**Background**

Cleaning contractors look after offices, clinics and shops where hard floors are washed at night or between visitors. They need a compact autonomous floor scrubber that wets, scrubs and dries the floor by itself, rides the lifts and returns to a dock. The contractor owns the machines, runs them daily and pays for every repair.

**Goals**

- Clean a path at least 350 mm wide at 0.8 m/s and leave it dry enough to walk on.
- Carry 15 litres of clean and 12 litres of dirty water, kept apart.
- Work for 3 hours on a charge.
- Travel ramps of 7 degrees and cross 10 mm ledges when not cleaning.
- Let a cleaner change the scrubbing and drying tools without tools, and move and drain a machine with a dead battery.

**Constraints**

- At most 750 mm long, 700 mm wide and 850 mm high, everything included; at most 80 kg empty.
- It works among people. It must stop short of stairs. A touch at creeping speed must stay below 250 N. No single fault may defeat the emergency stop.
- The dock is fixed. Its two charging contacts lie 270 mm apart, 280 mm above the floor, and give 20 A at 24 V nominal. Its G1/2 water supply and its drain, for a 19 mm spigot, lie 215 mm above the floor, 150 and 100 mm to the robot's right of centre.
- Water, detergent and grit reach everything near the floor.
- 1,000 machines a year, at a middle price for this trade.
- The maker assembles, wires and tests in house, has a small machine and welding shop, and buys castings, mouldings, forgings, extrusions, sheet metal, composites, rubber, electronics and catalogue parts from regional suppliers.

# The design

**What the floor and the water ask**

I take 65 kg empty and 27 kg with both tanks full: 92 kg, or 902 N. I assume that a quarter rests on the front wheel. A 7 degree ramp then asks 902 × sin 7° = 110 N, and rolling at 2% adds 18 N, so the drive must push 128 N.

**A roller between one caster and two driven wheels**

The length limit decides the scrubbing tool. Between the caster's sweep and the tyres there are about 200 mm. A 350 mm disc ahead of the tyres would lengthen the robot by about 150 mm, to some 810 mm; further back it would lie under the wheel arms' hangers, only 70 mm above the floor. A 90 mm roller, 400 mm long, fits with its debris tray ahead of it, and sweeps grit that a disc would push about.

For the drive, one steered and driven front wheel would carry only 225 N. At a friction of 0.5 it slips at 113 N, short of the ramp's 128 N. So two wheels, 396 mm apart, drive and steer, and a twin-wheel caster carries the nose. The squeegee trails 178 mm behind the axle.

**Driving, holding and bumps**

Each driven wheel needs 128 × 0.0825 / 2 = 5.3 N m. A hub servo gives 5.5 N m rated and 16 N m peak; 93 rpm on a 165 mm tyre is 0.8 m/s. An in-line gearmotor would have to fit in the 117 mm between the tyre and the squeegee boom's hanger. The two 8 N m brakes hold 16 N m against the ramp's 9 N m.

A laden wheel carries about 338 N, 43 mm outside its arm: 14.5 N m on the 16 mm axle. Taken as only 14.5 mm round because of its flat, the axle sees 49 MPa. The arms are milled aluminium. Their springs are preloaded to about 357 N at the axle, so the arms move over bumps but hardly as the tanks fill.

**Pressing and lifting the tools**

Springs press the tools down and screw actuators only lift them, so both tools float over uneven floor. The roller bears with 130 N. At a friction of 0.35 it asks 130 × 0.35 × 0.045 = 2.05 N m; the 210 W motor gives 2.88 N m through a 3:1 toothed belt.

Raised, the brush springs and the deck's weight add up to about 190 N. The lift pin sits 68 mm along an 89 mm lever, so the actuator pulls 190 × 89 / 68 = 249 N of its 400 N. Two equal links keep the deck level through a 30 mm lift. The squeegee bears with an estimated 45 N and swings 15 degrees each way to follow turns.

**Water and vacuum**

Two rotationally moulded polyethylene tanks stand on one shelf. The fan draws 12 kPa, which puts 1.2 kN on the dirty tank's wide wall, so 12 mm flutes stiffen it. The lid takes 300 N over 210 × 120 mm and is a 5 mm aluminium plate. A basket catches debris, and a float shuts the air port when the tank is full.

**Frame and skin at a thousand a year**

This volume pays for plastic moulds but not for stamping dies. The frame is therefore laser cut and bent steel, powder coated, and the covers are moulded ABS with draft along each pull. The base plate is 5 mm, because it carries threads for wheels, caster and squeegee. The upright sheets and the shelf are 2 mm: bulkhead, tail plate and shelf at 5 mm would add about 11 kg. The wet brush deck is welded stainless steel, since coating would wear off there.

**Seeing an edge, and touching a person**

At peak torque the wheels push 388 N, which slows 92 kg at 4.2 m/s². With 0.2 s of reaction the robot stops in 160 + 76 = 236 mm. The cliff sensors look 335 mm ahead of the caster. The front drop sensors stand 279 mm ahead of the axle and look 19 mm outside the tyres, for edges met at an angle.

Near anything it sees, the robot slows to 0.2 m/s and carries 1.8 J. Two bumper springs absorb 2.3 J over 20 mm. The robot should stand after 16 mm, at 173 N, and the springs end at 211 N.

**Stop circuit, leads and hoses**

The stop button and the brake switches work in two channels. A safety relay opens two contactors in series, so one welded contact does not keep the motors alive. A robot with a released brake cannot be started.

Battery, hub servos, fan, pumps, valves, actuators, sensors, computer and motor drivers are bought. Boards, drivers, computer, safety relay and contactors face forward on the front bulkhead. The hoses run behind it. Leads to moving parts have free loops, and the suction hose stretches with the squeegee.

**Building and opening it**

Assembly starts under the base plate: caster, sensors, lifts, bumper, squeegee, brush deck, wheels. Pumps, fan, frame, electronics, tail plate, tanks and battery follow on top, then the covers. The front shell and its grille come last.

For service, the grille pulls off its magnets and two screws free the front shell. Roller and tray slide out behind a magnetic door after two hand nuts; two more release the squeegee. The battery slides out to the left, behind a panel with four screws and a keeper with two.

**Check against the brief**

- Path: met, 400 mm. Dry floor: to be tested.
- Speed: met, 0.8 m/s.
- Water: met, 15 and 12 litres, in separate tanks.
- Three hours: to be tested. 1,280 Wh / 400 W is 3.2 h, but with brush, fan and electronics all at their ratings, near 550 W, and 109 N × 0.8 m/s = 87 W at the wheels, it is 2.0 h; for that the battery must grow to at least 3 × 637 / 25.6 = 75 Ah, some 5.5 kg more. At its present width and height it would be 237 mm deep, but only about 212 mm lie between feed pump and fan, so one of them must move.
- Size: met. With the squeegee raised and fully swung the length is about 660 mm, and twice the wider half is at most about 630 mm. The height is 745 mm.
- Mass: met on the 65 kg estimate; to be weighed.
- Ramp: to be tested. It asks 5.3 of the rated 5.5 N m on an estimated mass; about 4 kg more would use that up, and the larger battery alone adds some 5.5, before second brakes, edge and scanner. A long climb would then draw on the peak torque, so hubs with a higher rating are needed, and their heat must be measured on it.
- 10 mm ledge: to be tested. The 60 mm caster wheel needs about 1.12 × 225 = 252 N of the 388 N. When the drive wheels climb, their torque shifts load from the caster to them: each bears about 385 N and asks 385 × 0.0394 = 15.2 of its 16 N m, and a friction of 0.54. The larger battery would use up the rest, so the new hubs need a higher peak torque too. The blow on its cradle also wants measuring.
- Stairs: to be tested. The 236 mm stop needs a friction of 0.57 on the wheel loads at rest, and more in braking: each 100 mm of the mass centre's height shifts 388 × 100 / 320 = 121 N from the drive wheels to the caster. The tyres also run partly on wet floor. Near mapped stairs it must therefore creep at 0.2 m/s, and also in reverse, where the drop sensors look only 96 mm behind the axle. The speed allowed near unmapped stairs has to be worked out.
- Touch below 250 N: missed at the sides and back, else to be tested. A straight touch on the bumper at 0.2 m/s gives 173 N by calculation, but a blow on its corner is unproven, and the sides and back have no bumper to halt the wheels' 388 N. They need a yielding edge that does and still fits the dock; its depth has to be worked out. At full speed the robot carries 29 J, which this bumper cannot take; there I rely on the lidar and cameras. A scanner rated for protecting people must back them up; it costs more, and room for it has to be found among the leads in the nose.
- Emergency stop: missed on a ramp, else to be tested. The circuit has two channels and two contactors, but if one brake fails, the other's 8 N m falls short of the 9 N m that the ramp asks of a full robot, which also swings about that wheel. Each wheel needs a second brake, with hand release and switch like the first, so that both still hold when one fails. Only 10 mm are left for it beside the arm, so its fit is to be checked and that stop to be tested.
- Tool change without tools: met for the roller and the whole squeegee, missed for its blades. The raised brush deck must come down from 30 to 10 mm so that the retainer passes under the bumper, and that needs power. The squeegee comes off whole by hand, but new blades take a key for sixteen screws, guards included; these must become hand screws, and the guards' inner walls must make way for the outermost.
- Dead battery: missed in part. Levers free the brakes, a grip takes the push, and a plugged hose drains the dirty tank. Lowered tools stay down, but rolling, roller and dry blades, these at a friction of 1, then ask a push of only 18 + 130 × 0.35 + 45 × 1 = 109 N on the level; door sills are to be tried. The clean tank has no drain that works without power, and needs a plugged hose.
- Dock: met; contacts and ports lie at the given places, and 20 A refills 50 Ah in about 2.5 h.
- Wet surroundings: to be tested.
- Lifts: not shown. The computer has Wi-Fi and 4G, but the link to a lift's control has to be worked out, and the caster tried on the sill gap.
- Price: not costed; suppliers' quotes must settle it before release.

None of these changes is in the model that follows yet. Battery, hubs, brakes, yielding edge, scanner, the creep near stairs and in reverse, blade screws, the clean tank's hose, the link to lifts and the suppliers' quotes hold up its release.

design.py (build123d, millimetres) builds the pieces and their assembly, and ends with product, the parts list, where each made piece names the folder of its shop programs. Part 1 of 5:

FILE: design.py
"""Compact autonomous floor scrubber. The origin lies on the floor between the drive wheels, and the nose points to -y."""

import functools
import math

from build123d import *


# ---- Hull: the surface that front shell and rear cover share
WALL = 3
INSIDE_R = WALL / 2  # where two moulded walls meet
SKIRT_Z, HEM_Z = 62, 174  # lower edge of bumper and side panels; lower edge of the shells
HULL_HALF, HULL_FRONT, HULL_CORNER, CROWN, LEAN = 236, -373, 150, 650, 2
HULL_REAR, HULL_REAR_CORNER = 200, 95
SEAM_Y, SEAM_Z, SEAM_RISE, SEAM_GAP = -358, 490, 9, 2.4
FRONT_RIM_Y, REAR_RIM_Y = -216, 106
SEAL_INSET, SEAL_END_Y = (1.5, 6.5), -250  # the seam's seal, measured in from the hull
SHELL_LEVEL_Y, SHELL_LEVEL_RISE = -237, 3.2  # behind the seal the shell's edge rises less
FASCIA_W, FASCIA_Z, FASCIA_SPLIT, FASCIA_T = 185, (320, 472), 407, 2
RECESS_W, LOWER_RECESS_Z, LOWER_RECESS_Y, LOWER_RECESS_FLOOR = 175, (411, 468), -332, 104
RANGER_SIZE, RANGER_EYES, RANGER_SCREWS = (62, 38), 37, 80
PANE_SIZE, PANE_X = (34, 50), 68.5  # the dark windows in the lower recess
CLIFF_EYE, CLIFF_TILT, CLIFF_WINDOW = (-327, 468), 35, (20, 40)  # behind them two sensors look at the floor, 335 ahead of the caster
CLIFF_SIZE, CLIFF_SCREWS, CLIFF_BRACKET_X, CLIFF_BRACKET_Z = (12, 32, 20), 25.4, 64, (451, 471)
GRILLE_HOLE, GRILLE_PITCH, GRILLE_COUNT = 1.5, 6.4, (25, 13)
DIMPLE_ROWS, DIMPLE_DEPTH = 10, 0.5  # the grille's pattern runs on below it, blind
SPEAKER_Y, SPEAKER_Z, SPEAKER_D = -351, 364, 66
LABEL_SIZE, LABEL_Z = (190, 69), 213
SHELL_BOSSES = [(side * x, z) for side in (1, -1) for x, z in ((206, 225), (201, 465))]
SHELL_SCREWS, SHELL_POST_L, SHELL_WELL, PILOT_PIN = [(side * 84, 336) for side in (1, -1)], 85, 10, (3, 12)  # two screws behind the grille hold the shell
PIN_SLOT, PIN_BOSS_WALL = (5.4, 3.4), 2.5  # each pin's slot points at the middle of the four, so that the shell stays centred however it shrinks
GRILLE_MAGNET = (8, 3)
COVER_CUPS = [(side * 150, z) for side in (1, -1) for z in (345, 500)]
VENT_SLOT, VENT_PITCH, VENT_COUNT, VENT_AT = (60, 4), (75, 11), (2, 7), (52, 440)
GRIP_SIZE, GRIP_Z, DOCK_EYE_SIZE, DOCK_EYE_Z = (120, 32), 528, (44, 26), 210

# ---- Shoulder: it narrows from the seam up to the deck. Sections: half width, front, rear, front corner, rear corner
SHOULDER_TOP = 611
SHOULDER_FOOT, SHOULDER_NECK = (220, -358, 182, 135, 80), (192, -328.5, 169.5, 112, 95)
SHOULDER_FLARE = (0, 0.17, 0.43, 0.61, 0.73, 0.82, 0.89, 0.95, 1)  # share of the way in, at even steps of height: hollow at the front
SHOULDER_HAUNCH = (0.06, 0.13, 0.22, 0.33, 0.46, 0.6, 0.74, 0.87, 1)  # and full at the back
UPPER_RECESS_Z, UPPER_RECESS_Y, UPPER_RECESS_CORNER = (530, 601), -316, 9
CAMERA_SIZE, CAMERA_Z, CAMERA_SCREWS = (92, 22), 585, 112
HATCH_HALF, HATCH_Y, HATCH_CORNER = 182, (-250, 150), 80
LEDGE_SCREWS, LID_RESTS = [(side * 72, 156) for side in (1, -1)], [(side * 40, 158) for side in (1, -1)]

# ---- Deck, which is the lid
DECK_Z, DECK_TOP, DECK_RISE = 620, 650, 4
DECK_HALF, DECK_FRONT, DECK_CORNER, DECK_REAR, DECK_REAR_CORNER = 194, -330, 114, 171, 120
DECK_RIM, PANEL_T = 20, 2
SCREEN_SIZE, SCREEN_Y = (200, 128), -203
TURRET_Y, TURRET_Z, TURRET_SIZE, TURRET_H = 30, 668, (80, 70), 24
LIDAR_D, LIDAR_FOOT_D, LIDAR_WINDOW_H, LIDAR_TOP, LIDAR_SCREWS = 50, 57, 42, 745, 20
POST_AT, POST_D, POST_THREAD = (28, 18), 8, 10
STOP_AT, STOP_Z, STOP_WELL, STOP_TRAVEL = (-98, 90), 668, 46, 5
RIM_EYE_X, RIM_EYE_Z, RIM_EYE_SIZE = 17, 638, (25, 14)
RIM_GROOVE_Z, RIM_GROOVE_DEPTH = (626, 628), 1
HINGE_X, HINGE_AXIS, HINGE_FOOT, HINGE_LEAF_Z = 66, (-312, 637), (22, -282), 642
HINGE_LEAF_Y, HINGE_FLANGE_X, LID_OPEN = (-297, -283), (34, 146), 85
HINGE_STRAP_W, HINGE_BOSS_Y, LID_CABLE_SLOT, LID_CABLE_Y = 26, -125, (56, 18), -270
LID_LEADS, LID_LEAD_Y = {"stop": (-24, 4), "right rim": (-17, 3), "screen": (-6, 4), "lidar": (6, 5), "left rim": (17, 3)}, -272  # x and diameter in the seal
STAY_X, STAY_BOSS, STAY_SECTION = 165, (-100, 649), (15, 1.2)  # two webbing stays take the open lid

# ---- Bumper. Rows: height, half width, front, corner, slope of the wall
BUMPER_TOP, BUMPER_TRAVEL = 172, 20
BUMPER_END = -240  # its stroke ahead of the side panels
BUMPER_ROWS = [
    (SKIRT_Z - 4, 245, -395, 97, 0),
    (67, 250, -400, 102, -0.2),
    (82, 250, -400, 102, 0.3),
    (87, 246.5, -396.5, 99, 0.3),
    (150, 245.5, -395.5, 99, 0.6),
    (158, 235, -377, 126, 0.55),
    (BUMPER_TOP + 5, 229, -364, 150, 0.4),
]
BUMPER_HOLLOWS = {0: (3, 5), WALL: (1, 2, 4)}  # the rows that are inside corners of the outer and of the inner face
POCKET_Z, POCKET_INNER, POCKET_ROOT, POCKET_OUTER = (102, 141), (36, -391), (148, -356), (174, -377)
GUIDE_X, GUIDE_Z, GUIDE_Y, INSERT_HOLE, INSERT_L = 145, 80, -365, 8, 12.7  # for a heat-set M6 insert

# ---- Side panels and their blue inlays
PANEL_GAP, PANEL_PROUD, PANEL_Y, PANEL_ABOVE_SEAM, PANEL_BORDER, INLAY_Z = 0.9, 6.5, (-219, 109), 8, 14, 196
PANEL_NOTCH_Z, PANEL_NOTCH_H = (365, 405), 2.4  # a finger notch in the front rim
PANEL_GATE_Y, PANEL_GATE_Z, PANEL_GATE = -40, SKIRT_Z + 0.3, (12, 2.2)  # a flat land under the lower edge takes the gate
PANEL_CUTAWAY_Y = (5, 70)  # the lower edge rises here to clear the squeegee
PANEL_LOW_CUPS, PANEL_HIGH_CUPS = {1: [(-175, 165), (0, 165)], -1: [(-66, 165), (0, 165)]}, [(-170, 470), (60, 470)]
DOOR_Y, DOOR_TOP, DOOR_GAP = -86, 181, 1  # the brush door is the lower front corner of the right panel
DOOR_MAGNETS, DOOR_PEGS, MAGNET_SIZE, PEG_D = [(-186, 163), (-112, 163)], [(-166, 163), (-132, 163)], (12, 5), 5.1

# ---- Squeegee guards, as they stand with the squeegee down
GUARD_X, GUARD_Y, GUARD_Z, GUARD_FALL = (232, 294), (102, 182), (21, 124), 18
GUARD_NOTCH, GUARD_FOOT, GUARD_SCREWS, GUSSET_H = (120, 176), (178, (136, 172)), [(186, 158), (222, 150)], 26

# ---- Frame
SHEET, PLATE, HEAVY = 2, 3, 5
LEG, LEG_HOLE, PLATE_LEG, PLATE_LEG_HOLE, HEAVY_LEG, HEAVY_LEG_HOLE = 21, 13, 26, 18, 30, 20  # flanges and their holes, from the outer face
CLINCH_HOLE, STANDOFF_HOLE = 5.4, 4.2  # for self-clinching M4 nuts and M3 standoffs; a clinch stud takes its own diameter
BASE_Z, BASE_HALF, BASE_FLANGE_Y = 178, 230, (-200, 30)
FLOOR_Z = BASE_Z + HEAVY
BULKHEAD_Y, TAIL_Y, UPRIGHT_X, SHELF_Z = -260, 145, 187, 322  # outer faces of the frame, and the shelf's underside
FRAME_TOP = SHOULDER_TOP - WALL
BULKHEAD_FEET = [(x, BULKHEAD_Y + SHEET - LEG_HOLE) for x in (-150, -30, 30, 150)]
TAIL_FEET = [(x, TAIL_Y - SHEET + LEG_HOLE) for x in (-180, -66, 66, 180)]
UPRIGHT_BOLT_X = UPRIGHT_X - SHEET + LEG_HOLE
UPRIGHT_FEET_Y, UPRIGHT_FRONT_Z, UPRIGHT_REAR_Z = (-222, 10, 110), (345, 425), (275, 390)
SHELF_SCREWS_Y, SHELF_SCREW_Z = (-225, -105, 110), SHELF_Z + LEG_HOLE
STRAP_Y, STRAP_SCREWS_Z, STRAP_SETTING = -125, (495, 515), 5
BATTERY_X, BATTERY_Y, BATTERY_TOP, RAIL_SCREWS_X = (-180, 180), (-185, -27), 312, (-120, 120)
KEEPER_Z, KEEPER_SCREWS_Y = 245, (-204, -8)
KEEPER_PAD, STRAP_PAD, PAD_CORNER = (120, 26, 10), (240, 26, 3), 3
CABLE_SLOT, CABLE_SLOT_SIZE, CABLE_NOTCH = (105, -293), (48, 20), (180, (238, 326))
HUB_CABLE_X, BRAKE_CABLE_X, HUB_CABLE_Z, HUB_CLIPS_Y = (102, -90), (93, -99), 156, (-86, -195)

# ---- Running gear
TYRE_D, TYRE_W, TYRE_X, AXLE_D, AXLE_FLAT = 165, 50, 198, 16, 6.5
AXLE_Z = TYRE_D / 2
PIN_D, BUSH_D, BUSH_FLANGE, SIDE_PLAY = 8, 10, 1, 1.2
CLIP_GROOVE, CLIP_PLAY = (6, 0.8), 0.2
ARM_X, ARM_W, ARM_PIVOT_Y, HANGER_PITCH, ARM_SPRING_Y, ARM_TOP = 143, 24, -64, 30, 44, 98
ARM_STOP_HOLE, CLAMP_SCREW_Y, CLAMP_T = 12.5, 14, 8
HANGER_T, HANGER_LEG, HANGER_HOLE, HANGER_BORE = 4, 26, 15, 8.1
BRAKE_D, BRAKE_X, LEVER_L, LEVER_ANGLE, LEVER_THROW = 70, 165, 92, 25, 20  # a lever on each hub frees its brake, so that the robot can be pushed
BRAKE_SWITCH, LEVER_TAB = ((20, 44), (-15.5, -5), 6.4), ((38, 46), 6)  # along the lever, across it, and thick; a tab on the lever holds the switch shut while the brake is on
TIP_X, TIP_Y, TIP_GAP, TIP_WHEEL, TIP_SCREWS = 134, 85, 16, (32, 15), 26  # two wheels catch the robot when it rears, and clear an 8 degree ramp
SEAT_T, SEAT_D = 2.5, 22
CASTER_Y, CASTER_TRAIL, CASTER_D, CASTER_W = -340, 20, 60, 57
CASTER_TOP, CASTER_BOLTS = 82, 44
CRADLE_X = 56  # outer face of everything that carries a long pin
CRADLE_FOOT_Y, CRADLE_SCREWS_Y = (-339, -246), (-329, -312, -256)  # long feet brace the caster against sills
GUIDE_LEG_Y, GUIDE_ROD, GUIDE_SCREWS_Y, GUIDE_WASHER = -320, 60, (-307, -288), 1.6
GUIDE_W, GUIDE_DEEP, GUIDE_TOP_Y, GUIDE_KNEE_Z = 24, 16, (-316, -274), 150  # the bracket's width, its depth at the bush and at the base plate, and where its face steps back
GUIDE_THREAD, GUIDE_RELIEF, GUIDE_BORE, GUIDE_FLANGE = 16, (13.8, 3), 9.6, (22, 3)  # the wide bore lets the bumper skew when a corner is hit
GUIDE_BUSH_Z, GUIDE_ROD_Y = GUIDE_Z + 0.7, GUIDE_Y + GUIDE_WASHER  # the rod lies on the floor of the bore
BUMP_SENSOR_Z, BUMP_SENSOR_OUT, BARREL_SIZE, SENSOR_HOLE = 122, 8, (12, 40), 12.4
DROP_SENSORS_AT, DROP_TILT = [(176, -279), (176, 96)], 20  # ahead of and behind each drive wheel; they lean, and look at the floor 19 outside the tyres
DROP_SLOT, WEDGE_D, WEDGE_WALL, WEDGE_H = 15, 20, 3.5, 5.5

# ---- Brush deck, as it stands on the floor
ROLLER_D, ROLLER_L, ROLLER_Y, BRUSH_LIFT, BRUSH_DROP = 90, 400, -148, 30, 5  # it can drop into dips, and follow its own wear
ROLLER_Z = ROLLER_D / 2
HOOD_HALF, HOOD_W, HOOD_Z, CHEEK_T = 202, 104, (20, 98), 4
CHEEK_X, CHEEK_END, ROOF_Z = HOOD_HALF + CHEEK_T, -94, 44  # the cheeks end 11.5 ahead of the tyres
TRAY_X, TRAY_Y, TRAY_Z, TRAY_SILL, TRAY_WALL = (-205.5, 201.5), (-270, -196), (10, 43.5), 22, 2.5  # the roller sweeps forward into this tray
TAB_X, TAB_Y, TAB_T, TAB_PLAY, LIP_L = (-216, 205.5), (-262, -230), 3.5, 0.3, 380  # the tray hangs by two tabs
LINK_L, LINK_Y, LINK_Z, LINK_R, LINK_WEB = 90, -302, (103, 145), 11, (14, 50)
LINK_ANGLE = math.degrees(math.asin(BRUSH_LIFT / 2 / LINK_L))
LUG_Y = LINK_Y + LINK_L * math.cos(math.radians(LINK_ANGLE))
BRUSH_SPRING_AT, BRUSH_RAM_Y, BRUSH_FLOAT = (125, -150), -234, 15  # the lift pin can rise so far in the rod's eye, and the roller by 20
MOTOR_AT, MOTOR_D, MOTOR_L, MOTOR_BOLTS, BELT_SETTING = (ROLLER_Y - 92, 90.4), 57, 135, 27.5, 4
BELT_PITCH, TEETH, BELT_W, BELT_X, PULLEY_W, PULLEY_RECESS = 5, (14, 42), 15, 219, 16.5, (56.6, 2)  # HTD 350-5M-15: six teeth in mesh, 0.3 kW
HOUSING_D, HOUSING_L, HOUSING_FLANGE, HOUSING_BOLTS = 36, 34, (58, 4), 47
BEARING = (12, 28, 8)  # 6001
DOG_D, DOG_PIN_AT, DOG_HOLE, ROLLER_PLAY, DIMPLE = 24, 12, 5.98, 1, (4.2, 2.5)
COVER_H, COVER_WALL, COVER_R, COVER_SCREWS = 26, 2, (30.5, 38.2), [(-192, 112), (-209, 24), (-130, 90)]
KNOBS = [(ROLLER_Y + side * 32, 104) for side in (1, -1)]
BAR_Y, BAR_Z, BAR_L, BAR_D, BAR_BORE, BAR_CLIP_X = ROLLER_Y + 30, 107, 368, 12, 8, 96
BAR_CLIP_SLOT = (7.5, 4.5)  # the clips can be set along the bar
DRIP_PITCH, DRIP_COUNT, DRIP_D, DRIP_WINDOW = 32, 12, 1, 8

# ---- Squeegee, as it stands on the floor
SQUEEGEE_Y, SQUEEGEE_R, SQUEEGEE_W, SQUEEGEE_Z, SQUEEGEE_WALL, SQUEEGEE_ARC = 178, 900, 38, (18, 42), 5, 35
BLADE_T, BLADE_H, STRIP_Z, BLADE_SCREW_Z, BLADE_SCREW_STEP, BLADE_SCREWS = 3, 40, (21, 39), 30, 6.4, 6
NOTCH_SIZE, NOTCH_COUNT, BLADE_SQUEEZE = (6, 8), 11, 0.4
BOOM_PIVOT_Y, BOOM_LIFT, BOOM_DROP, BOOM_RAM_Y, BOOM_PIN_Z = 10, 10, 2.5, 84, 112
BOOM_SPRING_AT, BOOM_TAB_Z, BOOM_TAB_W = (74, 111), 90, 30  # as the boom stands raised
KING_Y, KING_D, SWING, SWING_STOP_R, SWING_STOP_D, THRUST_T = 55, 12, 15, 30, 10, 3
KING_PLAY = 0.4  # end play of the yoke and its two bushes
YOKE_STUD_X, JOCKEY_AT, JOCKEY_D, JOCKEY_Z = 100, (82, 128), 30, 17  # the blades bend over by 3 before the wheels land
ANCHOR_X, ANCHOR_Y, ANCHOR_H, ANCHOR_D = 30, (28, 122), 7, 5
PIPE_D, PIPE_WALL, SPIGOT_WALL, SPIGOT_RUN, SPIGOT_BEND = 25, 1.5, 2, (40, 40), (50, 25)
RAM_SIZE, RAM_SCREWS, RAM_ROD, RAM_EYE, LIFT_PIN_D = (36, 32, 128), 50, 16, 12, 8
RAM_FOOT, RAM_BORE, RAM_MOTOR, RAM_GEARBOX = 8, 80, (36, 34, 68), 30  # the motor lies beside the screw: its offset, diameter and length

# ---- Water and air
TANK_HALF, TANK_WALL, TANK_CORNER, TANK_EDGE = 178, 4, 30, 12
FLUTE_R, FLUTE_PITCH, CLEAN_FLUTE, DIRTY_FLUTE = 20, 90, 6, 12  # the deeper flutes bear the vacuum
TANK_Z = SHELF_Z + SHEET
CLEAN_Y, CLEAN_TOP, FILLER_AT, FILLER_D, FILLER_TOP = (-257, -80), 602, (70, -200), 64, 628  # 15 litres
DIRTY_Y, DIRTY_TOP, NECK_X, NECK_Y, NECK_TOP, NECK_RIM = (-70, 95), 596, (-68, 152), (-52, 78), 608, 18  # 12 litres
NECK_CORNER, LID_GASKET, LID_GASKET_T, LID_SQUEEZE = 30, (5, 12), 4, 1.3  # the gasket's edges are measured in from the neck
LID_Z = NECK_TOP + LID_GASKET_T - LID_SQUEEZE
STRAP_TOP = CLEAN_TOP + SHEET + 2
RISER_X, RISER_Y, RISER_Z, RISER_CLIPS_Z, PORT_Y = (0, 84), 122, (295, 619), (345, 560), 13
RISER_LEAD_IN, RISER_COLLAR = (0.8, 3), (25.2, 32, 12)  # the collar stands on the shelf, under the lower clip: bore, diameter and length
TIE_RODS = [(sum(RISER_X) / 2, y) for y in (-75, RISER_Y)]
BASKET_X, BASKET_DEPTH, FLOAT_D, CAGE_DEPTH = (-48, 40), 40, 40, 62  # the basket's floor hangs 10 above the full level
CAGE_R, CAGE_DRAFT, CAGE_FLANGE_D = 24.5, 3, 60  # to the cage's flats, at its top
BASKET_SLOT, BASKET_PITCH, BASKET_SLOTS, BASKET_BAND = 3, 6, 11, 6
FAN_Y, FAN_Z, FAN_D, FAN_MOUNTS, FAN_EXHAUST = (2, 64), 243, 110, [(22, 30), (146, 8), (146, 66)], (56, 45)
FEED_AT, VALVE_AT, PORT_Z = (-150, -230), (-79, -230), 215
OVERFLOW_AT, OVERFLOW_Z, OVERFLOW_D, DOME_D = (-42, FILLER_AT[1]), (175, 616), 16, 44  # a standpipe, open to the floor, that ends in a dome 27 above the full mark
DRAIN_PUMP_AT, FILL_PORT, SENDERS = (-100, 45), (-125, 425), [(-120, -200, CLEAN_TOP), (-120, -30, DIRTY_TOP)]
CONTACT_AT, FILL_AT, DRAIN_AT, KEY_AT = (135, 280), (-150, PORT_Z), (DRAIN_PUMP_AT[0], PORT_Z), (-110, 355)  # the dock face
DUMP_AT, DUMP_Z, DUMP_WELL = (-50, 30), (260, 625), (46, (236, 496))  # a hose drains the dirty tank without power; its mouth is stowed above the tank's lid
DUMP_CLIPS, DUMP_JOG_Z = [(DUMP_AT[0], 370), (-84, 556)], (400, 470, 525)  # it leaves its niche, and passes beside the grip
KEY_WELL, KEY_BEZEL = 48, 29

# ---- Electronics on the bulkhead: middle (x, z), size, and pitch of the four screws
BOARD_T, STANDOFF_H = 1.6, 10
POWER_BOARD = ((60, 256), (150, 100), (140, 90))
CONTROL_BOARD = ((-95, 256), (130, 100), (120, 90))
WHEEL_DRIVER = ((75, 400), (150, 97, 31), (140, 60))
BRUSH_DRIVER = ((-100, 390), (96, 62, 28), (86, 36))
COMPUTER = ((0, 515), (150, 84, 34), (140, 56))
SAFETY_RELAY = ((-125, 480), (96, 70, 25), (86, 44))
CONTACTORS, CONTACTOR_SIZE, CONTACTOR_SCREWS = [(98, 500), (149, 500)], (36, 60, 40), 72
POWER_SOCKETS = {
    "battery minus": (57, 39), "battery plus": (60, 20), "charge": (36, 32), "wheels": (8, 32), "fan": (-15, 32), "brush": (-35, 32), "control": (-55, 32),
    "to contactors": (40, -32), "from contactors": (12, -20), "safety": (-58, -21), "computer": (-50, -41), "key": (-30, -41),
}
CONTROL_SOCKETS = {
    **{name: (-45 + 15 * k, 44) for k, name in enumerate(("clean level", "dirty level", "brush", "range", "computer", "wheels", "battery"))},
    **{name: (-45 + 15 * k, -41) for k, name in enumerate(("right drop", "right pocket", "right bumper", "feed valve", "left bumper", "left pocket", "left drop"))},
    **{name: (-54, 32 - 15 * k) for k, name in enumerate(("fan", "drain valve", "drain pump", "boom ram", "feed pump"))},
    "supply": (50, 32), "brush ram": (54, -13), "right cliff": (-22, 30), "left cliff": (-7, 30), "right rear": (-15, -17), "fill valve": (0, -17), "left rear": (15, -11),
}
WHEEL_SOCKETS = {"right": (-30, -42), "supply": (-7, -42), "bus": (20, 42), "left": (55, -42)}
BRUSH_SOCKETS = {"motor": (-25, -24), "signal": (0, 24), "supply": (25, -24)}
SAFETY_SOCKETS = {"supply": (-20, -26), "right brake": (0, -26), "left brake": (20, -26), "stop": (-20, 26), "coils": (20, 20)}
CONTACTOR_SOCKETS = {"main": (0, -18), "link": (0, 4), "coil": (0, 23)}
COMPUTER_SOCKETS = {"supply": (-55, -36), "bus": (-35, -36)}
COMPUTER_PORTS = {name: (-15 + 12 * k, -36) for k, name in enumerate(("right rim", "screen", "lidar", "left rim", "camera", "dock", "speaker"))}
MAIN_LEAD_D = 7  # a single core of 10 mm2
SOCKET_H, FUSE_ROW, BOARD_PROPS = 4, 12, [(-17, -36), (22, 2), (52, -18)]  # the props take the push on a fuse or a terminal


def tan(degrees):
    return math.tan(math.radians(degrees))


def level(z):
    """A sketch plane at height z: x across, y along."""
    return Plane.XY.offset(z)


def frontal(y):
    """A sketch plane that faces the nose: x across, z up."""
    return Plane.XZ.offset(-y)


def lateral(x):
    """A sketch plane that faces +x: y along, z up."""
    return Plane.YZ.offset(x)


def rising(y, z, angle):
    """A plane through (y, z) that rises toward the back."""
    return Plane(Location((0, y, z), (angle, 0, 0)))


def mid(pair):
    return (pair[0] + pair[1]) / 2


def span(pair):
    return abs(pair[1] - pair[0])


def oblong(u, v, corner=0.0, grow=0.0):
    """A rectangle between the limits u and v, grown all round."""
    with BuildSketch() as sketch:
        with Locations((mid(u), mid(v))):
            Rectangle(span(u) + 2 * grow, span(v) + 2 * grow)
        if corner:
            fillet(sketch.vertices(), corner + grow)
    return sketch.sketch.face()


def about(centre, size):
    return centre - size / 2, centre + size / 2


def shape(points, corner=0.0, grow=0.0):
    """A polygon, grown all round, with rounded corners."""
    turn = sum(a[0] * b[1] - a[1] * b[0] for a, b in zip(points, points[1:] + points[:1]))
    with BuildSketch() as sketch:
        Polygon(*(points if turn > 0 else points[::-1]), align=None)
        if grow:
            offset(amount=grow, kind=Kind.INTERSECTION)
        if corner:
            fillet(sketch.vertices(), corner)
    return sketch.sketch.face()


def prism(plane, face, depth, taper=0.0):
    """A face raised from a plane; the sign of depth gives the side."""
    with BuildPart() as part:
        extrude(plane * face, abs(depth), dir=plane.z_dir * math.copysign(1, depth), taper=taper)
    return part.part


def block(x, y, z):
    return Solid.make_box(span(x), span(y), span(z), Plane((min(x), min(y), min(z))))


def rod(start, way, d, length, draft=0.0):
    """A round bar from start; with draft it narrows along its way."""
    plane = Plane(start, z_dir=way)
    return Solid.make_cone(d / 2, d / 2 - length * tan(draft), length, plane) if draft else Solid.make_cylinder(d / 2, length, plane)


def lofted(*faces, ruled=True):
    return Solid.make_loft([face.outer_wire() for face in faces], ruled)


UP, DOWN, FORE, AFT, LEFT, RIGHT = (0, 0, 1), (0, 0, -1), (0, -1, 0), (0, 1, 0), (-1, 0, 0), (1, 0, 0)
SIDES = (1, -1)
FAR = 900
STANDING = (Align.CENTER, Align.CENTER, Align.MIN)
PITCH = {3: 0.5, 4: 0.7, 5: 0.8, 6: 1, 8: 1.25, 12: 1, 16: 1.5}  # ISO metric; M12 and M16 are fine


def holes(plane, spots, d, depth):
    """Cuts round holes from a plane into the piece being built; the sign of depth gives the side."""
    add([rod(plane.from_local_coords(tuple(spot)), plane.z_dir * math.copysign(1, depth), d, abs(depth)) for spot in spots], mode=Mode.SUBTRACT)


def tapped(start, way, d, depth):
    """The room of a blind thread: the thread at its major diameter, the tap drill's run-on and its point."""
    core, drilled = (d - PITCH[d]) / 2, depth + 3 * PITCH[d]
    return Plane(start, z_dir=way) * turned((0, 0), (d / 2, 0), (d / 2, depth), (core, depth), (core, drilled), (0, drilled + core / tan(59)))


def turned(*profile):
    """A body of revolution about z, from the corners (radius, height) of its section."""
    with BuildPart() as part:
        revolve(Plane.XZ * shape(list(profile)), Axis.Z)
    return part.part


def fold(corner, out, up, length, t, leg=0.0):
    """A square bend of inner radius t. Its outer faces meet in a line through corner; the sheet runs out, then up as far as leg."""
    plane = Plane(corner, x_dir=out, z_dir=Vector(out).cross(Vector(up)))
    with BuildPart() as part:
        with BuildSketch(plane):
            with Locations((-2 * t, 2 * t)):
                Circle(2 * t)
                Circle(t, mode=Mode.SUBTRACT)
            add(oblong((-2 * t, 0), (0, 2 * t)), mode=Mode.INTERSECT)
            if leg:
                add(oblong((-t, 0), (2 * t, leg)))
        extrude(amount=length / 2, both=True)
    return part.part


def both(spots):
    """Places on both sides of the middle plane."""
    return [(side * spot[0], *spot[1:]) for side in SIDES for spot in spots]


def square(centre, pitch):
    return [(centre[0] + a * pitch[0] / 2, centre[1] + b * pitch[1] / 2) for a in SIDES for b in SIDES]


def ring(centre, d, count, first=90):
    return [(centre[0] + d / 2 * math.cos(a), centre[1] + d / 2 * math.sin(a)) for a in (math.radians(first + 360 * k / count) for k in range(count))]


def seat(point, way, across=None):
    """Places a piece with its z along way."""
    return Plane(point, x_dir=across, z_dir=way).location


# ======== Skin


def plan(half, front, rear, corner, rear_corner, inset=0.0, splay=0.0):
    """The body seen from above: a crowned nose, flat sides and round corners."""
    half, front, rear, crown = half - inset, front + inset, rear - inset, CROWN - inset
    nose = front + crown - math.sqrt(crown**2 - half**2)
    tail = half + (rear - nose) * tan(splay)
    with BuildSketch() as sketch:
        with BuildLine():
            ThreePointArc((-half, nose), (0, front), (half, nose))
            Polyline((half, nose), (tail, rear), (-tail, rear), (-half, nose))
        make_face()
        fillet(sketch.vertices().group_by(Axis.Y)[0], corner - inset)
        fillet(sketch.vertices().group_by(Axis.Y)[-1], rear_corner - inset)
    return sketch.sketch.face()


def leaned(z):
    """How far the hull has drawn in at height z."""
    return (z - SKIRT_Z) * tan(LEAN)


def nose_y(x, z):
    return HULL_FRONT + CROWN - math.sqrt((CROWN - leaned(z)) ** 2 - x**2)


def hull_plan(z, inset):
    return plan(HULL_HALF, HULL_FRONT, HULL_REAR, HULL_CORNER, HULL_REAR_CORNER, inset + leaned(z))


@functools.cache
def hull(inset):
    return lofted(*(level(z) * hull_plan(z, inset) for z in (SKIRT_Z, DECK_TOP)))


def seam(lift=0.0):
    return rising(SEAM_Y, SEAM_Z + lift, SEAM_RISE)


def seam_z(y):
    return SEAM_Z + (y - SEAM_Y) * tan(SEAM_RISE)


def under_seam(lift):
    return prism(seam(lift), oblong((-FAR, FAR), (-FAR, FAR)), -FAR)


SHELL_POST_Y = BULKHEAD_Y - SHELL_POST_L
SHELL_HEAD_Y = SHELL_POST_Y - WALL - 4  # the top of a shell screw's head


@functools.cache
def front_skin(inset):
    """The hull with the shallow pocket that takes the lower bezel and the grille, and the wells of its two screws."""
    pocket = prism(frontal(LOWER_RECESS_Y + 10), oblong(about(0, FASCIA_W), FASCIA_Z, 4, inset), 60)
    return hull(inset).cut(pocket.cut(hull(inset + FASCIA_T + 0.1)), *(cup((x, SHELL_POST_Y, z), FORE, inset, SHELL_WELL) for x, z in SHELL_SCREWS))


def under_shell_edge():
    """The shell's top edge follows the seam and then levels off, so that the shell draws forward from under the shoulder."""
    end = rising(SHELL_LEVEL_Y, seam_z(SHELL_LEVEL_Y) - SEAM_GAP / 2, SHELL_LEVEL_RISE)
    return under_seam(-SEAM_GAP / 2) & prism(end, oblong((-FAR, FAR), (-FAR, FAR)), -FAR)


def pin_boss(x, z):
    """A slotted boss for one of the bulkhead's pins."""
    middle = sum(at[1] for at in SHELL_BOSSES) / len(SHELL_BOSSES)
    foot = Plane((x, BULKHEAD_Y, z), x_dir=(x, 0, z - middle), z_dir=FORE)
    with BuildPart() as boss:
        for grow, taper, mode in ((2 * PIN_BOSS_WALL, -0.5, Mode.ADD), (0, 0.5, Mode.SUBTRACT)):
            with BuildSketch(foot):
                SlotOverall(*(size + grow for size in PIN_SLOT))
            extrude(amount=50, taper=taper, mode=mode)
    return boss.part


def dimple_floors():
    for row in range(1, DIMPLE_ROWS + 1):
        z, count = FASCIA_Z[0] - row * GRILLE_PITCH * 0.9, GRILLE_COUNT[0] - row % 2
        for x in ((k - (count - 1) / 2) * GRILLE_PITCH for k in range(count)):
            yield Plane((x, nose_y(x, z) + DIMPLE_DEPTH, z), x_dir=UP, z_dir=FORE)


def make_front_shell():
    """The door of the electronics bay: it sits on four pins, and comes off forward when its two screws are out."""
    with BuildPart() as shell:
        add(front_skin(0))
        add(front_skin(WALL), mode=Mode.SUBTRACT)
        add(under_shell_edge(), mode=Mode.INTERSECT)
        add(block((-FAR, FAR), (-FAR, FRONT_RIM_Y), (HEM_Z, FAR)), mode=Mode.INTERSECT)
        # windows for the lower bezel and the loudspeaker
        extrude(frontal(LOWER_RECESS_Y + 10) * oblong(about(0, RECESS_W), LOWER_RECESS_Z, 2, 2.8), 60, mode=Mode.SUBTRACT)
        add(rod((0, LOWER_RECESS_Y, SPEAKER_Z), FORE, SPEAKER_D - 6, 60), mode=Mode.SUBTRACT)
        # screw holes, the pins' bosses and the loudspeaker's collar
        holes(frontal(SHELL_POST_Y), SHELL_SCREWS, 4.5, WALL)
        for x, z in SHELL_BOSSES:
            add(pin_boss(x, z) & hull(WALL / 2))
        collar = rod((0, SPEAKER_Y, SPEAKER_Z), FORE, SPEAKER_D + 1, 20, -0.5).cut(rod((0, SPEAKER_Y, SPEAKER_Z), FORE, SPEAKER_D - 4, 20, 0.5))
        add(collar & hull(FASCIA_T + 1.5))
        with BuildSketch(*dimple_floors()):
            RegularPolygon(GRILLE_HOLE / 2, 6, major_radius=False)  # six-sided dimples
        extrude(amount=2 * DIMPLE_DEPTH, mode=Mode.SUBTRACT)
    return shell.part


def seam_seal():
    """Stuck under the shoulder's front edge; drawn as the shell squeezes it."""
    return hull(SEAL_INSET[0]).cut(hull(SEAL_INSET[1]), under_seam(-SEAM_GAP / 2), block((-FAR, FAR), (SEAL_END_Y, FAR), (0, FAR))) & under_seam(SEAM_GAP / 2)


RECESS_SPLAY = ((LOWER_RECESS_Y, LOWER_RECESS_FLOOR, -0.8), (HULL_FRONT, RECESS_W + 60, 0.6))  # floor and lip: y, width and draft


def lower_recess(inset):
    """The splayed recess of the range sensor, grown by inset."""
    with BuildPart() as recess:
        add(lofted(*(frontal(y + inset) * oblong(about(0, wide - inset), LOWER_RECESS_Z, 0, inset + draft) for y, wide, draft in RECESS_SPLAY)))
        fillet(recess.edges().group_by(Axis.Y)[1], 2 + inset)
        fillet(recess.faces().sort_by(Axis.Y)[-1].edges(), FASCIA_T / 2 + inset)
    return recess.part


def pane_seat(side):
    """The middle of a pane on the splayed wall, with z toward the open."""
    floor, lip = (Vector(side * (wide / 2 + draft), y, mid(LOWER_RECESS_Z)) for y, wide, draft in RECESS_SPLAY)
    along = (lip - floor) * side
    return Plane(floor + (lip - floor) * (side * PANE_X - floor.X) / (lip.X - floor.X), x_dir=along, z_dir=along.cross(Vector(UP)))


def make_cliff_pane():
    with BuildPart() as pane:
        extrude(oblong(about(0, PANE_SIZE[0]), about(0, PANE_SIZE[1]), 2), PANEL_T)
    return pane.part


def lower_bezel_skin(inset):
    with BuildPart() as skin:
        add(hull(inset))
        add(lower_recess(inset), mode=Mode.SUBTRACT)
        if inset == FASCIA_T:
            fillet(skin.edges(Select.NEW), FASCIA_T / 2)
    return skin.part


def make_lower_bezel():
    with BuildPart() as bezel:
        add(lower_bezel_skin(0))
        add(lower_bezel_skin(FASCIA_T), mode=Mode.SUBTRACT)
        extrude(frontal(LOWER_RECESS_Y + 10) * oblong(about(0, FASCIA_W), (FASCIA_SPLIT, FASCIA_Z[1]), 4, -0.3), 60, mode=Mode.INTERSECT)
        extrude(frontal(LOWER_RECESS_Y + 5) * oblong(about(0, RANGER_SIZE[0]), about(mid(LOWER_RECESS_Z), RANGER_SIZE[1]), 4, 0.3), 10, mode=Mode.SUBTRACT)
        with BuildSketch(frontal(LOWER_RECESS_Y + 5)), Locations(*both([(PANE_X, mid(LOWER_RECESS_Z))])):  # behind the panes
            RectangleRounded(*CLIFF_WINDOW, 2)
        extrude(amount=30, mode=Mode.SUBTRACT)
        for x in about(0, RANGER_SCREWS):
            foot = (x, LOWER_RECESS_Y + FASCIA_T, mid(LOWER_RECESS_Z))
            add(rod(foot, AFT, 6.2, 9, 0.5))
            add(rod(foot, AFT, 2.3, 9, -0.5), mode=Mode.SUBTRACT)
    return bezel.part


def make_grille():
    with BuildPart() as grille:
        add(hull(0))
        add(hull(FASCIA_T), mode=Mode.SUBTRACT)
        with BuildSketch(frontal(LOWER_RECESS_Y)):
            add(oblong(about(0, FASCIA_W), (FASCIA_Z[0], FASCIA_SPLIT), 4, -0.3))
            across, high = GRILLE_COUNT
            for row in range(high):
                with Locations((0, mid((FASCIA_Z[0], FASCIA_SPLIT)) + (row - (high - 1) / 2) * GRILLE_PITCH * 0.9)):
                    with GridLocations(GRILLE_PITCH, 0, across - row % 2, 1):
                        Circle(GRILLE_HOLE / 2, mode=Mode.SUBTRACT)
        extrude(amount=60, mode=Mode.INTERSECT)
        for x, z in SHELL_SCREWS:  # seats for two magnets, which reach into the shell's wells and cling to its screws
            foot = (x, SHELL_HEAD_Y - GRILLE_MAGNET[1], z)
            add(rod(foot, FORE, GRILLE_MAGNET[0], 5, -1).cut(rod(foot, FORE, GRILLE_MAGNET[0] - 2.4, 5, 1)) & hull(FASCIA_T / 2))
    return grille.part


def make_label():
    with BuildPart() as label:
        add(hull(-0.3))
        add(hull(0), mode=Mode.SUBTRACT)
        extrude(frontal(LOWER_RECESS_Y) * oblong(about(0, LABEL_SIZE[0]), about(LABEL_Z, LABEL_SIZE[1]), 5), 60, mode=Mode.INTERSECT)
    return label.part


def cup(foot, way, inset, d=11):
    """The well of a cover screw, grown by inset; foot is where the cover bears on the frame."""
    return rod(Vector(foot) + Vector(way) * (WALL - inset), way, d + 1.5 * inset, 70, -1.5)


HOSE_WELL_Y = TAIL_Y + 1 + WALL


def hose_well(inset):
    """The niche of the dump hose, grown by inset."""
    wide, heights = DUMP_WELL
    return lofted(*(frontal(y) * oblong(about(DUMP_AT[0], wide), heights, 20, inset + draft) for y, draft in ((HOSE_WELL_Y - inset, 0), (HULL_REAR, 1.3))))


def rear_wall(z):
    """The outside of the rear cover at height z, with z toward the open."""
    return Plane((0, HULL_REAR - leaned(z), z), x_dir=LEFT, z_dir=(0, 1, tan(LEAN)))


@functools.cache
def rear_skin(inset):
    """The hull with the wells of key, hose and screws, each rounded at its floor and its mouth."""
    wide_wells = [cup((KEY_AT[0], TAIL_Y + 1, KEY_AT[1]), AFT, inset, KEY_WELL), hose_well(inset)]
    screw_wells = [cup((x, TAIL_Y, z), AFT, inset) for x, z in COVER_CUPS]
    with BuildPart() as skin:
        add(hull(inset))
        for wells, floor, mouth in ((wide_wells, INSIDE_R + inset, INSIDE_R + WALL - inset), (screw_wells, INSIDE_R, INSIDE_R)):
            add([well.fillet(floor, well.faces().sort_by(Axis.Y)[0].edges()) for well in wells], mode=Mode.SUBTRACT)
            fillet(skin.edges(Select.NEW), mouth)
    return skin.part


DUMP_HOLE = (DUMP_AT[0], DUMP_Z[0] + 2)


def make_rear_cover():
    with BuildPart() as cover:
        add(rear_skin(0))
        add(rear_skin(WALL), mode=Mode.SUBTRACT)
        split(bisect_by=seam(-SEAM_GAP / 2), keep=Keep.BOTTOM)
        add(block((-FAR, FAR), (REAR_RIM_Y, FAR), (HEM_Z, FAR)), mode=Mode.INTERSECT)
        with BuildSketch(frontal(HULL_REAR)):
            with Locations(*COVER_CUPS, *DUMP_CLIPS):
                Circle(4.5 / 2)
            with Locations(VENT_AT), GridLocations(*VENT_PITCH, *VENT_COUNT):
                SlotOverall(*VENT_SLOT)
            with Locations(*both([CONTACT_AT]), FILL_AT, DRAIN_AT, KEY_AT, DUMP_HOLE):
                Circle(34 / 2)
            for (wide, high), z in ((GRIP_SIZE, GRIP_Z), (DOCK_EYE_SIZE, DOCK_EYE_Z)):
                add(oblong(about(0, wide), about(z, high), 4, 0.3))
        extrude(amount=HULL_REAR - TAIL_Y + 5, mode=Mode.SUBTRACT)
    return cover.part


@functools.cache
def shoulder_loft(inset):
    faces, steps = [], len(SHOULDER_FLARE) - 1
    for step, shares in enumerate(zip(SHOULDER_FLARE, SHOULDER_HAUNCH)):
        (half, front, _, corner, _), (tail, _, rear, _, rear_corner) = ([a + (b - a) * share for a, b in zip(SHOULDER_FOOT, SHOULDER_NECK)] for share in shares)
        splay = math.degrees(math.atan((tail - half) / (rear - front)))
        z, rise = SEAM_Z + (SHOULDER_TOP + 3 - SEAM_Z) * step / steps, SEAM_RISE * (1 - step / steps)
        faces.append(rising(front, z - 0.4 * inset, rise) * plan(half, 0, (rear - front) / math.cos(math.radians(rise)), corner, rear_corner, inset, splay))
    return lofted(*faces, ruled=False)


@functools.cache
def shoulder_skin(inset):
    return shoulder_loft(inset) & block((-FAR, FAR), (-FAR, FAR), (0, SHOULDER_TOP - inset))


def upper_window(grow, depth=70):
    return prism(frontal(UPPER_RECESS_Y + 8), oblong(about(0, RECESS_W), UPPER_RECESS_Z, UPPER_RECESS_CORNER, grow), depth)


HINGE_SCREWS = [(side * HINGE_X + way * HINGE_FOOT[0], HINGE_FOOT[1]) for side in SIDES for way in SIDES]


def make_shoulder():
    with BuildPart() as shoulder:
        add(shoulder_skin(WALL))
        fillet(shoulder.faces().sort_by(Axis.Z)[-1].edges(), INSIDE_R)
        add(shoulder_skin(0) - shoulder.part, mode=Mode.REPLACE)
        split(bisect_by=seam(SEAM_GAP / 2), keep=Keep.TOP)
        add(upper_window(2.2), mode=Mode.SUBTRACT)
        with BuildSketch(level(SHOULDER_TOP)):  # hatch over the tanks, screw holes and the lid's cable hole
            add(oblong(about(0, 2 * HATCH_HALF), HATCH_Y, HATCH_CORNER))
            with Locations(*HINGE_SCREWS, *LEDGE_SCREWS):
                Circle(4.5 / 2)
            with Locations((0, LID_CABLE_Y)):
                SlotOverall(*LID_CABLE_SLOT)
        extrude(amount=-WALL, mode=Mode.SUBTRACT)
    return shoulder.part


def upper_recess(inset):
    """The camera's recess: an upright back wall, and a floor that sweeps out to the front."""
    low, high = UPPER_RECESS_Z
    mouth = [frontal(y) * oblong(about(0, RECESS_W), UPPER_RECESS_Z, UPPER_RECESS_CORNER, inset - draft) for y, draft in ((UPPER_RECESS_Y + 8, 1.6), (UPPER_RECESS_Y - 32, -0.2))]
    back, sweep = UPPER_RECESS_Y + inset, 30
    with BuildPart() as recess:
        with BuildSketch(lateral(0)):
            with BuildLine():
                Polyline((back, low + sweep), (back, high + 9), (back - 50, high + 9), (back - 50, low - inset), (back - sweep - inset, low - inset))
                RadiusArc((back - sweep - inset, low - inset), (back, low + sweep), -sweep - inset)
            make_face()
        extrude(amount=RECESS_W, both=True)
        add(lofted(*mouth), mode=Mode.INTERSECT)
        fillet(recess.edges(Select.NEW).filter_by(lambda edge: edge.center().Y > back - sweep), 1 + inset)
    return recess.part


BEZEL_FLANGE = block(about(0, RECESS_W + 18), (-FAR, UPPER_RECESS_Y + 8), (UPPER_RECESS_Z[0] + 12, UPPER_RECESS_Z[1] - 12))  # bonded to the shoulder


def make_upper_bezel():
    with BuildPart() as bezel:
        add(upper_recess(2) & shoulder_loft(0))
        add(BEZEL_FLANGE.cut(shoulder_loft(WALL + 2.1)) & shoulder_loft(WALL + 0.05))
        add(upper_recess(0), mode=Mode.SUBTRACT)
        roots = bezel.edges().filter_by(lambda edge: abs(edge.center().X) < RECESS_W / 2 + 2 and abs(edge.length - BEZEL_FLANGE.bounding_box().size.Z) < 2)
        fillet(roots.sort_by(Axis.Y)[-2:], 1)  # behind the flanges
        with BuildSketch(frontal(UPPER_RECESS_Y + 3)), Locations((0, CAMERA_Z)):
            SlotOverall(CAMERA_SIZE[0] + 0.6, CAMERA_SIZE[1] + 0.6)
        extrude(amount=4, mode=Mode.SUBTRACT)
        for x in about(0, CAMERA_SCREWS):
            add(rod((x, UPPER_RECESS_Y + 2, CAMERA_Z), AFT, 6.2, 9, 0.5))
            add(rod((x, UPPER_RECESS_Y + 2, CAMERA_Z), AFT, 2.3, 9, -0.5), mode=Mode.SUBTRACT)
    return bezel.part


def deck_top(lift=0.0):
    return rising(DECK_FRONT, DECK_TOP + lift, DECK_RISE)


def deck_plan(inset):
    return plan(DECK_HALF, 0, DECK_REAR - DECK_FRONT, DECK_CORNER, DECK_REAR_CORNER, inset)


def panel_outline(grow):
    return plan(DECK_HALF, 0, DECK_REAR - DECK_FRONT, DECK_CORNER + 10, DECK_REAR_CORNER + 10, DECK_RIM - grow)


LID_SCREWS, HINGE_BOSSES = both([(HINGE_X, y) for y in HINGE_LEAF_Y]), both([(HINGE_X, HINGE_BOSS_Y)])


@functools.cache
def deck_skin(inset):
    """At one wall in, it is the deck's hollow, whose corners are rounded"""
    hollow = inset == WALL
    with BuildPart() as deck:
        foot = Pos(0, DECK_FRONT, DECK_Z - 3) * deck_plan(inset - 0.2)
        if hollow:
            add(lofted(foot, deck_top(-inset) * deck_plan(inset + 2.5)))
            fillet(deck.faces().sort_by(Axis.Z)[-1].edges(), INSIDE_R)
        else:
            add(lofted(foot, deck_top(-2 - 0.4 * inset) * deck_plan(inset + 2.5), deck_top(-inset) * deck_plan(4.5 + 0.6 * inset)))
        # the blue panel's pocket, and level wells for the turret, the stop button and the hinge screws
        well = [oblong(about(0, TURRET_SIZE[0]), about(TURRET_Y, TURRET_SIZE[1]), 12, inset + draft) for draft in (0.4, 1.2)]
        for room in (
            lofted(deck_top(-PANEL_T - inset) * panel_outline(inset), deck_top(1) * panel_outline(inset + 0.6)),
            lofted(level(TURRET_Z - inset) * well[0], level(TURRET_Z + 20) * well[1]),
            rod((*STOP_AT, STOP_Z - inset), UP, STOP_WELL + 2 * inset, 25, -2),
        ):
            add(room, mode=Mode.SUBTRACT)
            if hollow:
                fillet(deck.edges(Select.NEW), INSIDE_R)
        for x, y in LID_SCREWS:
            add(rod((x, y, HINGE_LEAF_Z + WALL - inset), UP, 8.6 + 1.4 * inset, 15, -2), mode=Mode.SUBTRACT)
    return deck.part


def rim_window(x, grow, depth=20):
    return prism(frontal(DECK_FRONT + 9), oblong(about(x, RIM_EYE_SIZE[0]), about(RIM_EYE_Z, RIM_EYE_SIZE[1]), 4, grow), depth)

def rim_groove():
    flare = [frontal(y) * oblong(about(0, RECESS_W), RIM_GROOVE_Z, 0, grow) for y, grow in ((DECK_FRONT + 12, -0.1), (DECK_FRONT - 8, 0.1))]
    return lofted(*flare).cut(deck_skin(RIM_GROOVE_DEPTH))


LIDAR_BOLTS = [(side * LIDAR_SCREWS, TURRET_Y) for side in SIDES]
POSTS = [(side * POST_AT[0], TURRET_Y + POST_AT[1]) for side in SIDES]


def make_deck():
    with BuildPart() as deck:
        add(deck_skin(0))
        add(deck_skin(WALL), mode=Mode.SUBTRACT)
        split(bisect_by=level(DECK_Z), keep=Keep.TOP)
        for side in SIDES:
            add(rim_window(side * RIM_EYE_X, 0.1), mode=Mode.SUBTRACT)
        add(rim_groove(), mode=Mode.SUBTRACT)
        for x, y, z, rib, deep in both([(STAY_X, *STAY_BOSS, 56, 12), (HINGE_X, HINGE_BOSS_Y, HINGE_LEAF_Z, 36, 18)]):  # ribbed bosses for the stays and the hinge straps
            boss = rod((x, y, z), UP, 9.5, 25, -0.5) + prism(level(z + 2), oblong(about(x, 1.6), about(y, rib)), 23, -0.5)
            add(boss & deck_skin(WALL / 2))
            add(rod((x, y, z), UP, 3.4, deep, 0.5), mode=Mode.SUBTRACT)
        for x, y in LID_RESTS:  # ribs that land on the rubber feet
            foot = oblong(about(x, 1.4), (y - 5, DECK_REAR - 2))
            add(prism(level(SHOULDER_TOP + 3), foot, 80, -0.5) & (deck_skin(WALL / 2) + block((-FAR, FAR), (0, y + 6), (0, DECK_Z))))
        with BuildSketch(level(HINGE_LEAF_Z - 1)):
            add(oblong(about(0, SCREEN_SIZE[0]), about(SCREEN_Y, SCREEN_SIZE[1]), 14, -9))
            with Locations(*LID_SCREWS, *POSTS):
                Circle(4.5 / 2)
            with Locations(*LIDAR_BOLTS):
                Circle(3.4 / 2)
            with Locations((0, TURRET_Y)):
                Circle(18 / 2)
            with Locations(STOP_AT):
                Circle(22.4 / 2)  # IEC 60947-5-1, 22 mm
        extrude(amount=50, mode=Mode.SUBTRACT)
    return deck.part


def make_hinge_strap():
    """Lies between the hinge's leaf and the deck, and carries the hinge's torque to a boss far from it."""
    with BuildPart() as strap:
        extrude(oblong(about(0, HINGE_STRAP_W), (HINGE_LEAF_Y[0] - 8, HINGE_BOSS_Y + 10), 3), PLATE)
        holes(level(0), [(0, y) for y in (*HINGE_LEAF_Y, HINGE_BOSS_Y)], 4.5, PLATE)
    return strap.part


def along_deck(y):
    return (y - DECK_FRONT) / math.cos(math.radians(DECK_RISE))


def turret_yoke(size, bore, mouth, height):
    """A collar round the lidar, open to the front."""
    with BuildPart() as yoke:
        with BuildSketch():
            RectangleRounded(*size, 8 if height < TURRET_H else 12)
            Circle(bore / 2, mode=Mode.SUBTRACT)
            with Locations((0, -size[1] / 2)):
                Rectangle(mouth, size[1], mode=Mode.SUBTRACT)
        extrude(amount=height)
        holes(level(0), [(side * POST_AT[0], POST_AT[1]) for side in SIDES], 4.5, height)
    return yoke.part


BASE_BAY, CAP_BAY = (LIDAR_FOOT_D + 1, LIDAR_D - 2), (LIDAR_D + 1, LIDAR_D - 4)


def make_turret_base():
    return turret_yoke(TURRET_SIZE, *BASE_BAY, TURRET_H)


def make_turret_cap():
    return turret_yoke((70, 60), *CAP_BAY, 10)


def make_turret_post():
    with BuildPart() as post:
        Cylinder(POST_D / 2, LIDAR_WINDOW_H - 1, align=STANDING)
        chamfer(post.edges().filter_by(GeomType.CIRCLE), 0.4)
        for z, way in ((0, UP), (LIDAR_WINDOW_H - 1, DOWN)):
            add(tapped((0, 0, z), way, 4, POST_THREAD), mode=Mode.SUBTRACT)
    return post.part


def make_deck_panel():
    with BuildPart() as panel:
        with BuildSketch():
            add(panel_outline(-0.4))
            add(oblong(about(0, SCREEN_SIZE[0]), about(along_deck(SCREEN_Y), SCREEN_SIZE[1]), 6, 0.5), mode=Mode.SUBTRACT)
            add(oblong(about(0, TURRET_SIZE[0]), about(along_deck(TURRET_Y), TURRET_SIZE[1]), 12, 1.2), mode=Mode.SUBTRACT)
            with Locations((STOP_AT[0], along_deck(STOP_AT[1]))):
                Circle(STOP_WELL / 2 + 0.5, mode=Mode.SUBTRACT)
        extrude(amount=PANEL_T)
    return panel.part


def bumper_pocket(side, inset):
    """A ramp that deepens outward, and ends in a wall that looks across the nose."""
    (x0, y0), (x1, y1), (x2, y2) = POCKET_INNER, POCKET_ROOT, POCKET_OUTER
    corners = [(x0 - 1, y0 - 15), (x0, y0), (x1, y1), (2 * x2 - x1, 2 * y2 - y1), (2 * x2 - x1, y0 - 15)]
    low, high = POCKET_Z
    flare = [(y1 + 6, low + 1.5), (y1 + 6, high - 1.5), (y0 - 25, high + 1.5), (y0 - 25, low - 1.5)]
    with BuildPart() as pocket:
        extrude(level(low - 10) * shape([(side * x, y) for x, y in corners], 0, inset), high - low + 20)
        extrude(lateral(0) * shape(flare, 0, inset), FAR / 2, both=True, mode=Mode.INTERSECT)
        mouth = pocket.faces().sort_by(Axis.Y)[0].edges()
        fillet([edge for edge in pocket.edges() if edge not in mouth and edge.bounding_box().max.Y > y0 - 1 and abs(edge.center().X) < 2 * x2 - x1 - 1], INSIDE_R + inset)
    return pocket.part


@functools.cache
def bumper_skin(inset):
    faces = [level(z - slope * inset) * plan(half - 3, front, BUMPER_END + 90, corner, 10, inset, 1.5) for z, half, front, corner, slope in BUMPER_ROWS]
    with BuildPart() as skin:
        add(lofted(*faces))
        split(bisect_by=frontal(BUMPER_END + 30), keep=Keep.TOP)
        for row in BUMPER_HOLLOWS.get(inset, ()):  # inside corners are rounded, here and round the pockets
            crease = skin.edges().filter_by_position(Axis.Z, *about(faces[row].center().Z, 0.1))
            fillet(crease.filter_by(GeomType.CIRCLE), INSIDE_R)
        add([bumper_pocket(side, inset) for side in SIDES], mode=Mode.SUBTRACT)
        if inset == WALL:
            fillet(skin.edges(Select.NEW), INSIDE_R)
    return skin.part


def pocket_wall(side):
    """The middle of a pocket's end wall, with z toward the open."""
    along = Vector(side * (POCKET_OUTER[0] - POCKET_ROOT[0]), POCKET_OUTER[1] - POCKET_ROOT[1], 0).normalized()
    centre = Vector(side * POCKET_ROOT[0], POCKET_ROOT[1], mid(POCKET_Z)) + along * 17
    return Plane(centre, x_dir=along * side, z_dir=(along * side).cross(Vector(UP)))


def make_bumper():
    with BuildPart() as bumper:
        add(bumper_skin(0))
        add(bumper_skin(WALL), mode=Mode.SUBTRACT)
        add(block((-FAR, FAR), (-FAR, BUMPER_END), (SKIRT_Z, BUMPER_TOP)), mode=Mode.INTERSECT)
        for side in SIDES:  # bosses for the guide rods, and the pocket sensors' cable holes
            foot = (side * GUIDE_X, GUIDE_Y, GUIDE_Z)
            bore = rod(foot, FORE, INSERT_HOLE, INSERT_L), rod(Vector(foot) + Vector(FORE) * INSERT_L, FORE, INSERT_HOLE, 30, 2)  # drafted past the insert
            add(rod(foot, FORE, INSERT_HOLE + 7.4, 30, -0.5).cut(*bore) & bumper_skin(WALL / 2))
            add(rod(pocket_wall(side).origin + Vector(0, -6, 0), AFT, 6, 16), mode=Mode.SUBTRACT)
    return bumper.part


def panel_plane(out):
    """A plane that leans with the hull's side, out beyond it: y along, height up."""
    return Plane((HULL_HALF + out + SKIRT_Z * tan(LEAN), 0, 0), x_dir=AFT, z_dir=(1, 0, tan(LEAN)))


PANEL_TOP = [(y, seam_z(y) + PANEL_ABOVE_SEAM) for y in reversed(PANEL_Y)]
PANEL_TAIL = [(PANEL_CUTAWAY_Y[0], SKIRT_Z), (PANEL_CUTAWAY_Y[1], HEM_Z), (PANEL_Y[1], HEM_Z), *PANEL_TOP]
PANEL_CORNERS = {
    1: ((PANEL_Y[0], SKIRT_Z), *PANEL_TAIL),
    -1: ((PANEL_Y[0], DOOR_TOP + DOOR_GAP), (DOOR_Y + DOOR_GAP, DOOR_TOP + DOOR_GAP), (DOOR_Y + DOOR_GAP, SKIRT_Z), *PANEL_TAIL),
}
DOOR_CORNERS = ((PANEL_Y[0], SKIRT_Z), (DOOR_Y, SKIRT_Z), (DOOR_Y, DOOR_TOP), (PANEL_Y[0], DOOR_TOP))
PANEL_CUPS = {side: [(BASE_HALF, y, z) for y, z in PANEL_LOW_CUPS[side]] + [(UPRIGHT_X, y, z) for y, z in PANEL_HIGH_CUPS] for side in SIDES}


def inlay_outline(grow):
    corners = [(PANEL_Y[0], INLAY_Z - PANEL_BORDER), (PANEL_Y[1], INLAY_Z - PANEL_BORDER), *PANEL_TOP]
    return shape(corners, 8 + grow, grow - PANEL_BORDER)


@functools.cache
def pillow(corners, inset):
    """The raised shape that the side panels and the brush door share."""
    rows = ((-4, -0.4 + inset), (PANEL_PROUD - 3 - 0.4 * inset, 1 + inset), (PANEL_PROUD - inset, 4 + 0.6 * inset))
    return lofted(*(panel_plane(out) * shape(list(corners), 10 - within, -within) for out, within in rows))


@functools.cache
def side_skin(side, inset):
    pocket = lofted(panel_plane(PANEL_PROUD - PANEL_T - inset) * inlay_outline(inset), panel_plane(PANEL_PROUD + 1) * inlay_outline(inset + 0.5))
    return pillow(PANEL_CORNERS[side], inset).cut(pocket)


def panel_notch():
    along = about(PANEL_Y[0], 14)
    return lofted(*(panel_plane(out) * oblong(along, PANEL_NOTCH_Z, 0, grow) for out, grow in ((0, 1), (PANEL_GAP + PANEL_NOTCH_H, 0))))


def side_panel(side):
    with BuildPart() as panel:
        add(side_skin(side, 0))
        add(side_skin(side, WALL), mode=Mode.SUBTRACT)
        split(bisect_by=panel_plane(PANEL_GAP), keep=Keep.TOP)
        add(panel_notch(), mode=Mode.SUBTRACT)
        extrude(panel_plane(PANEL_GAP) * oblong(about(PANEL_GATE_Y, PANEL_GATE[0]), (PANEL_GATE_Z, PANEL_GATE_Z + 2)), PANEL_GATE[1])
        for foot in PANEL_CUPS[side]:
            add(cup(foot, RIGHT, WALL) & prism(panel_plane(PANEL_PROUD - 2.5), oblong((-FAR, FAR), (0, FAR)), -FAR))
            add(cup(foot, RIGHT, 0), mode=Mode.SUBTRACT)
            add(rod(foot, RIGHT, 4.5, WALL), mode=Mode.SUBTRACT)
        if side < 0:
            mirror(about=Plane.YZ, mode=Mode.REPLACE)
    return panel.part


def make_brush_door():
    """Two pegs place it on the base plate's flange and two magnets hold it; roller and tray come out behind it."""
    with BuildPart() as door:
        add(pillow(DOOR_CORNERS, 0))
        add(pillow(DOOR_CORNERS, WALL), mode=Mode.SUBTRACT)
        split(bisect_by=panel_plane(PANEL_GAP), keep=Keep.TOP)
        for at in DOOR_MAGNETS:
            add(rod((BASE_HALF + 0.5, *at), RIGHT, MAGNET_SIZE[0] + 4, 7, -0.5))
        for at in DOOR_PEGS:
            add(rod((BASE_HALF - HEAVY, *at), RIGHT, PEG_D - 0.2, HEAVY + 7.5, -0.5))
        holes(lateral(BASE_HALF), DOOR_MAGNETS, MAGNET_SIZE[0] + 0.1, MAGNET_SIZE[1])
        mirror(about=Plane.YZ, mode=Mode.REPLACE)
    return door.part


def make_left_panel():
    return side_panel(1)


def make_right_panel():
    return side_panel(-1)


def make_inlay():
    with BuildPart() as inlay:
        with BuildSketch():
            add(inlay_outline(-0.4))
            seat = panel_plane(PANEL_PROUD)
            for y, z in PANEL_HIGH_CUPS:
                spot = seat.to_local_coords(Vector(HULL_HALF + PANEL_PROUD - leaned(z), y, z))
                with Locations((spot.X, spot.Y)):
                    Circle(14 / 2, mode=Mode.SUBTRACT)
        extrude(amount=PANEL_T)
    return inlay.part


@functools.cache
def guard_skin(inset):
    top = rising(GUARD_Y[0], GUARD_Z[1] - inset * 1.05, -GUARD_FALL)
    with BuildPart() as skin:
        extrude(level(GUARD_Z[0] - 3) * oblong(GUARD_X, GUARD_Y, 8, -inset), span(GUARD_Z) + 12, taper=2)
        split(bisect_by=top, keep=Keep.BOTTOM)
        fillet(skin.faces().sort_by(Axis.Z)[-1].edges(), 3.6 - inset)
    return skin.part


GUARD_CUT = [(GUARD_NOTCH[0] - 1, GUARD_Z[0] - 1), (GUARD_NOTCH[1] + 1, GUARD_Z[0] - 1), (GUARD_NOTCH[1], SQUEEGEE_Z[1]), (GUARD_NOTCH[0], SQUEEGEE_Z[1])]
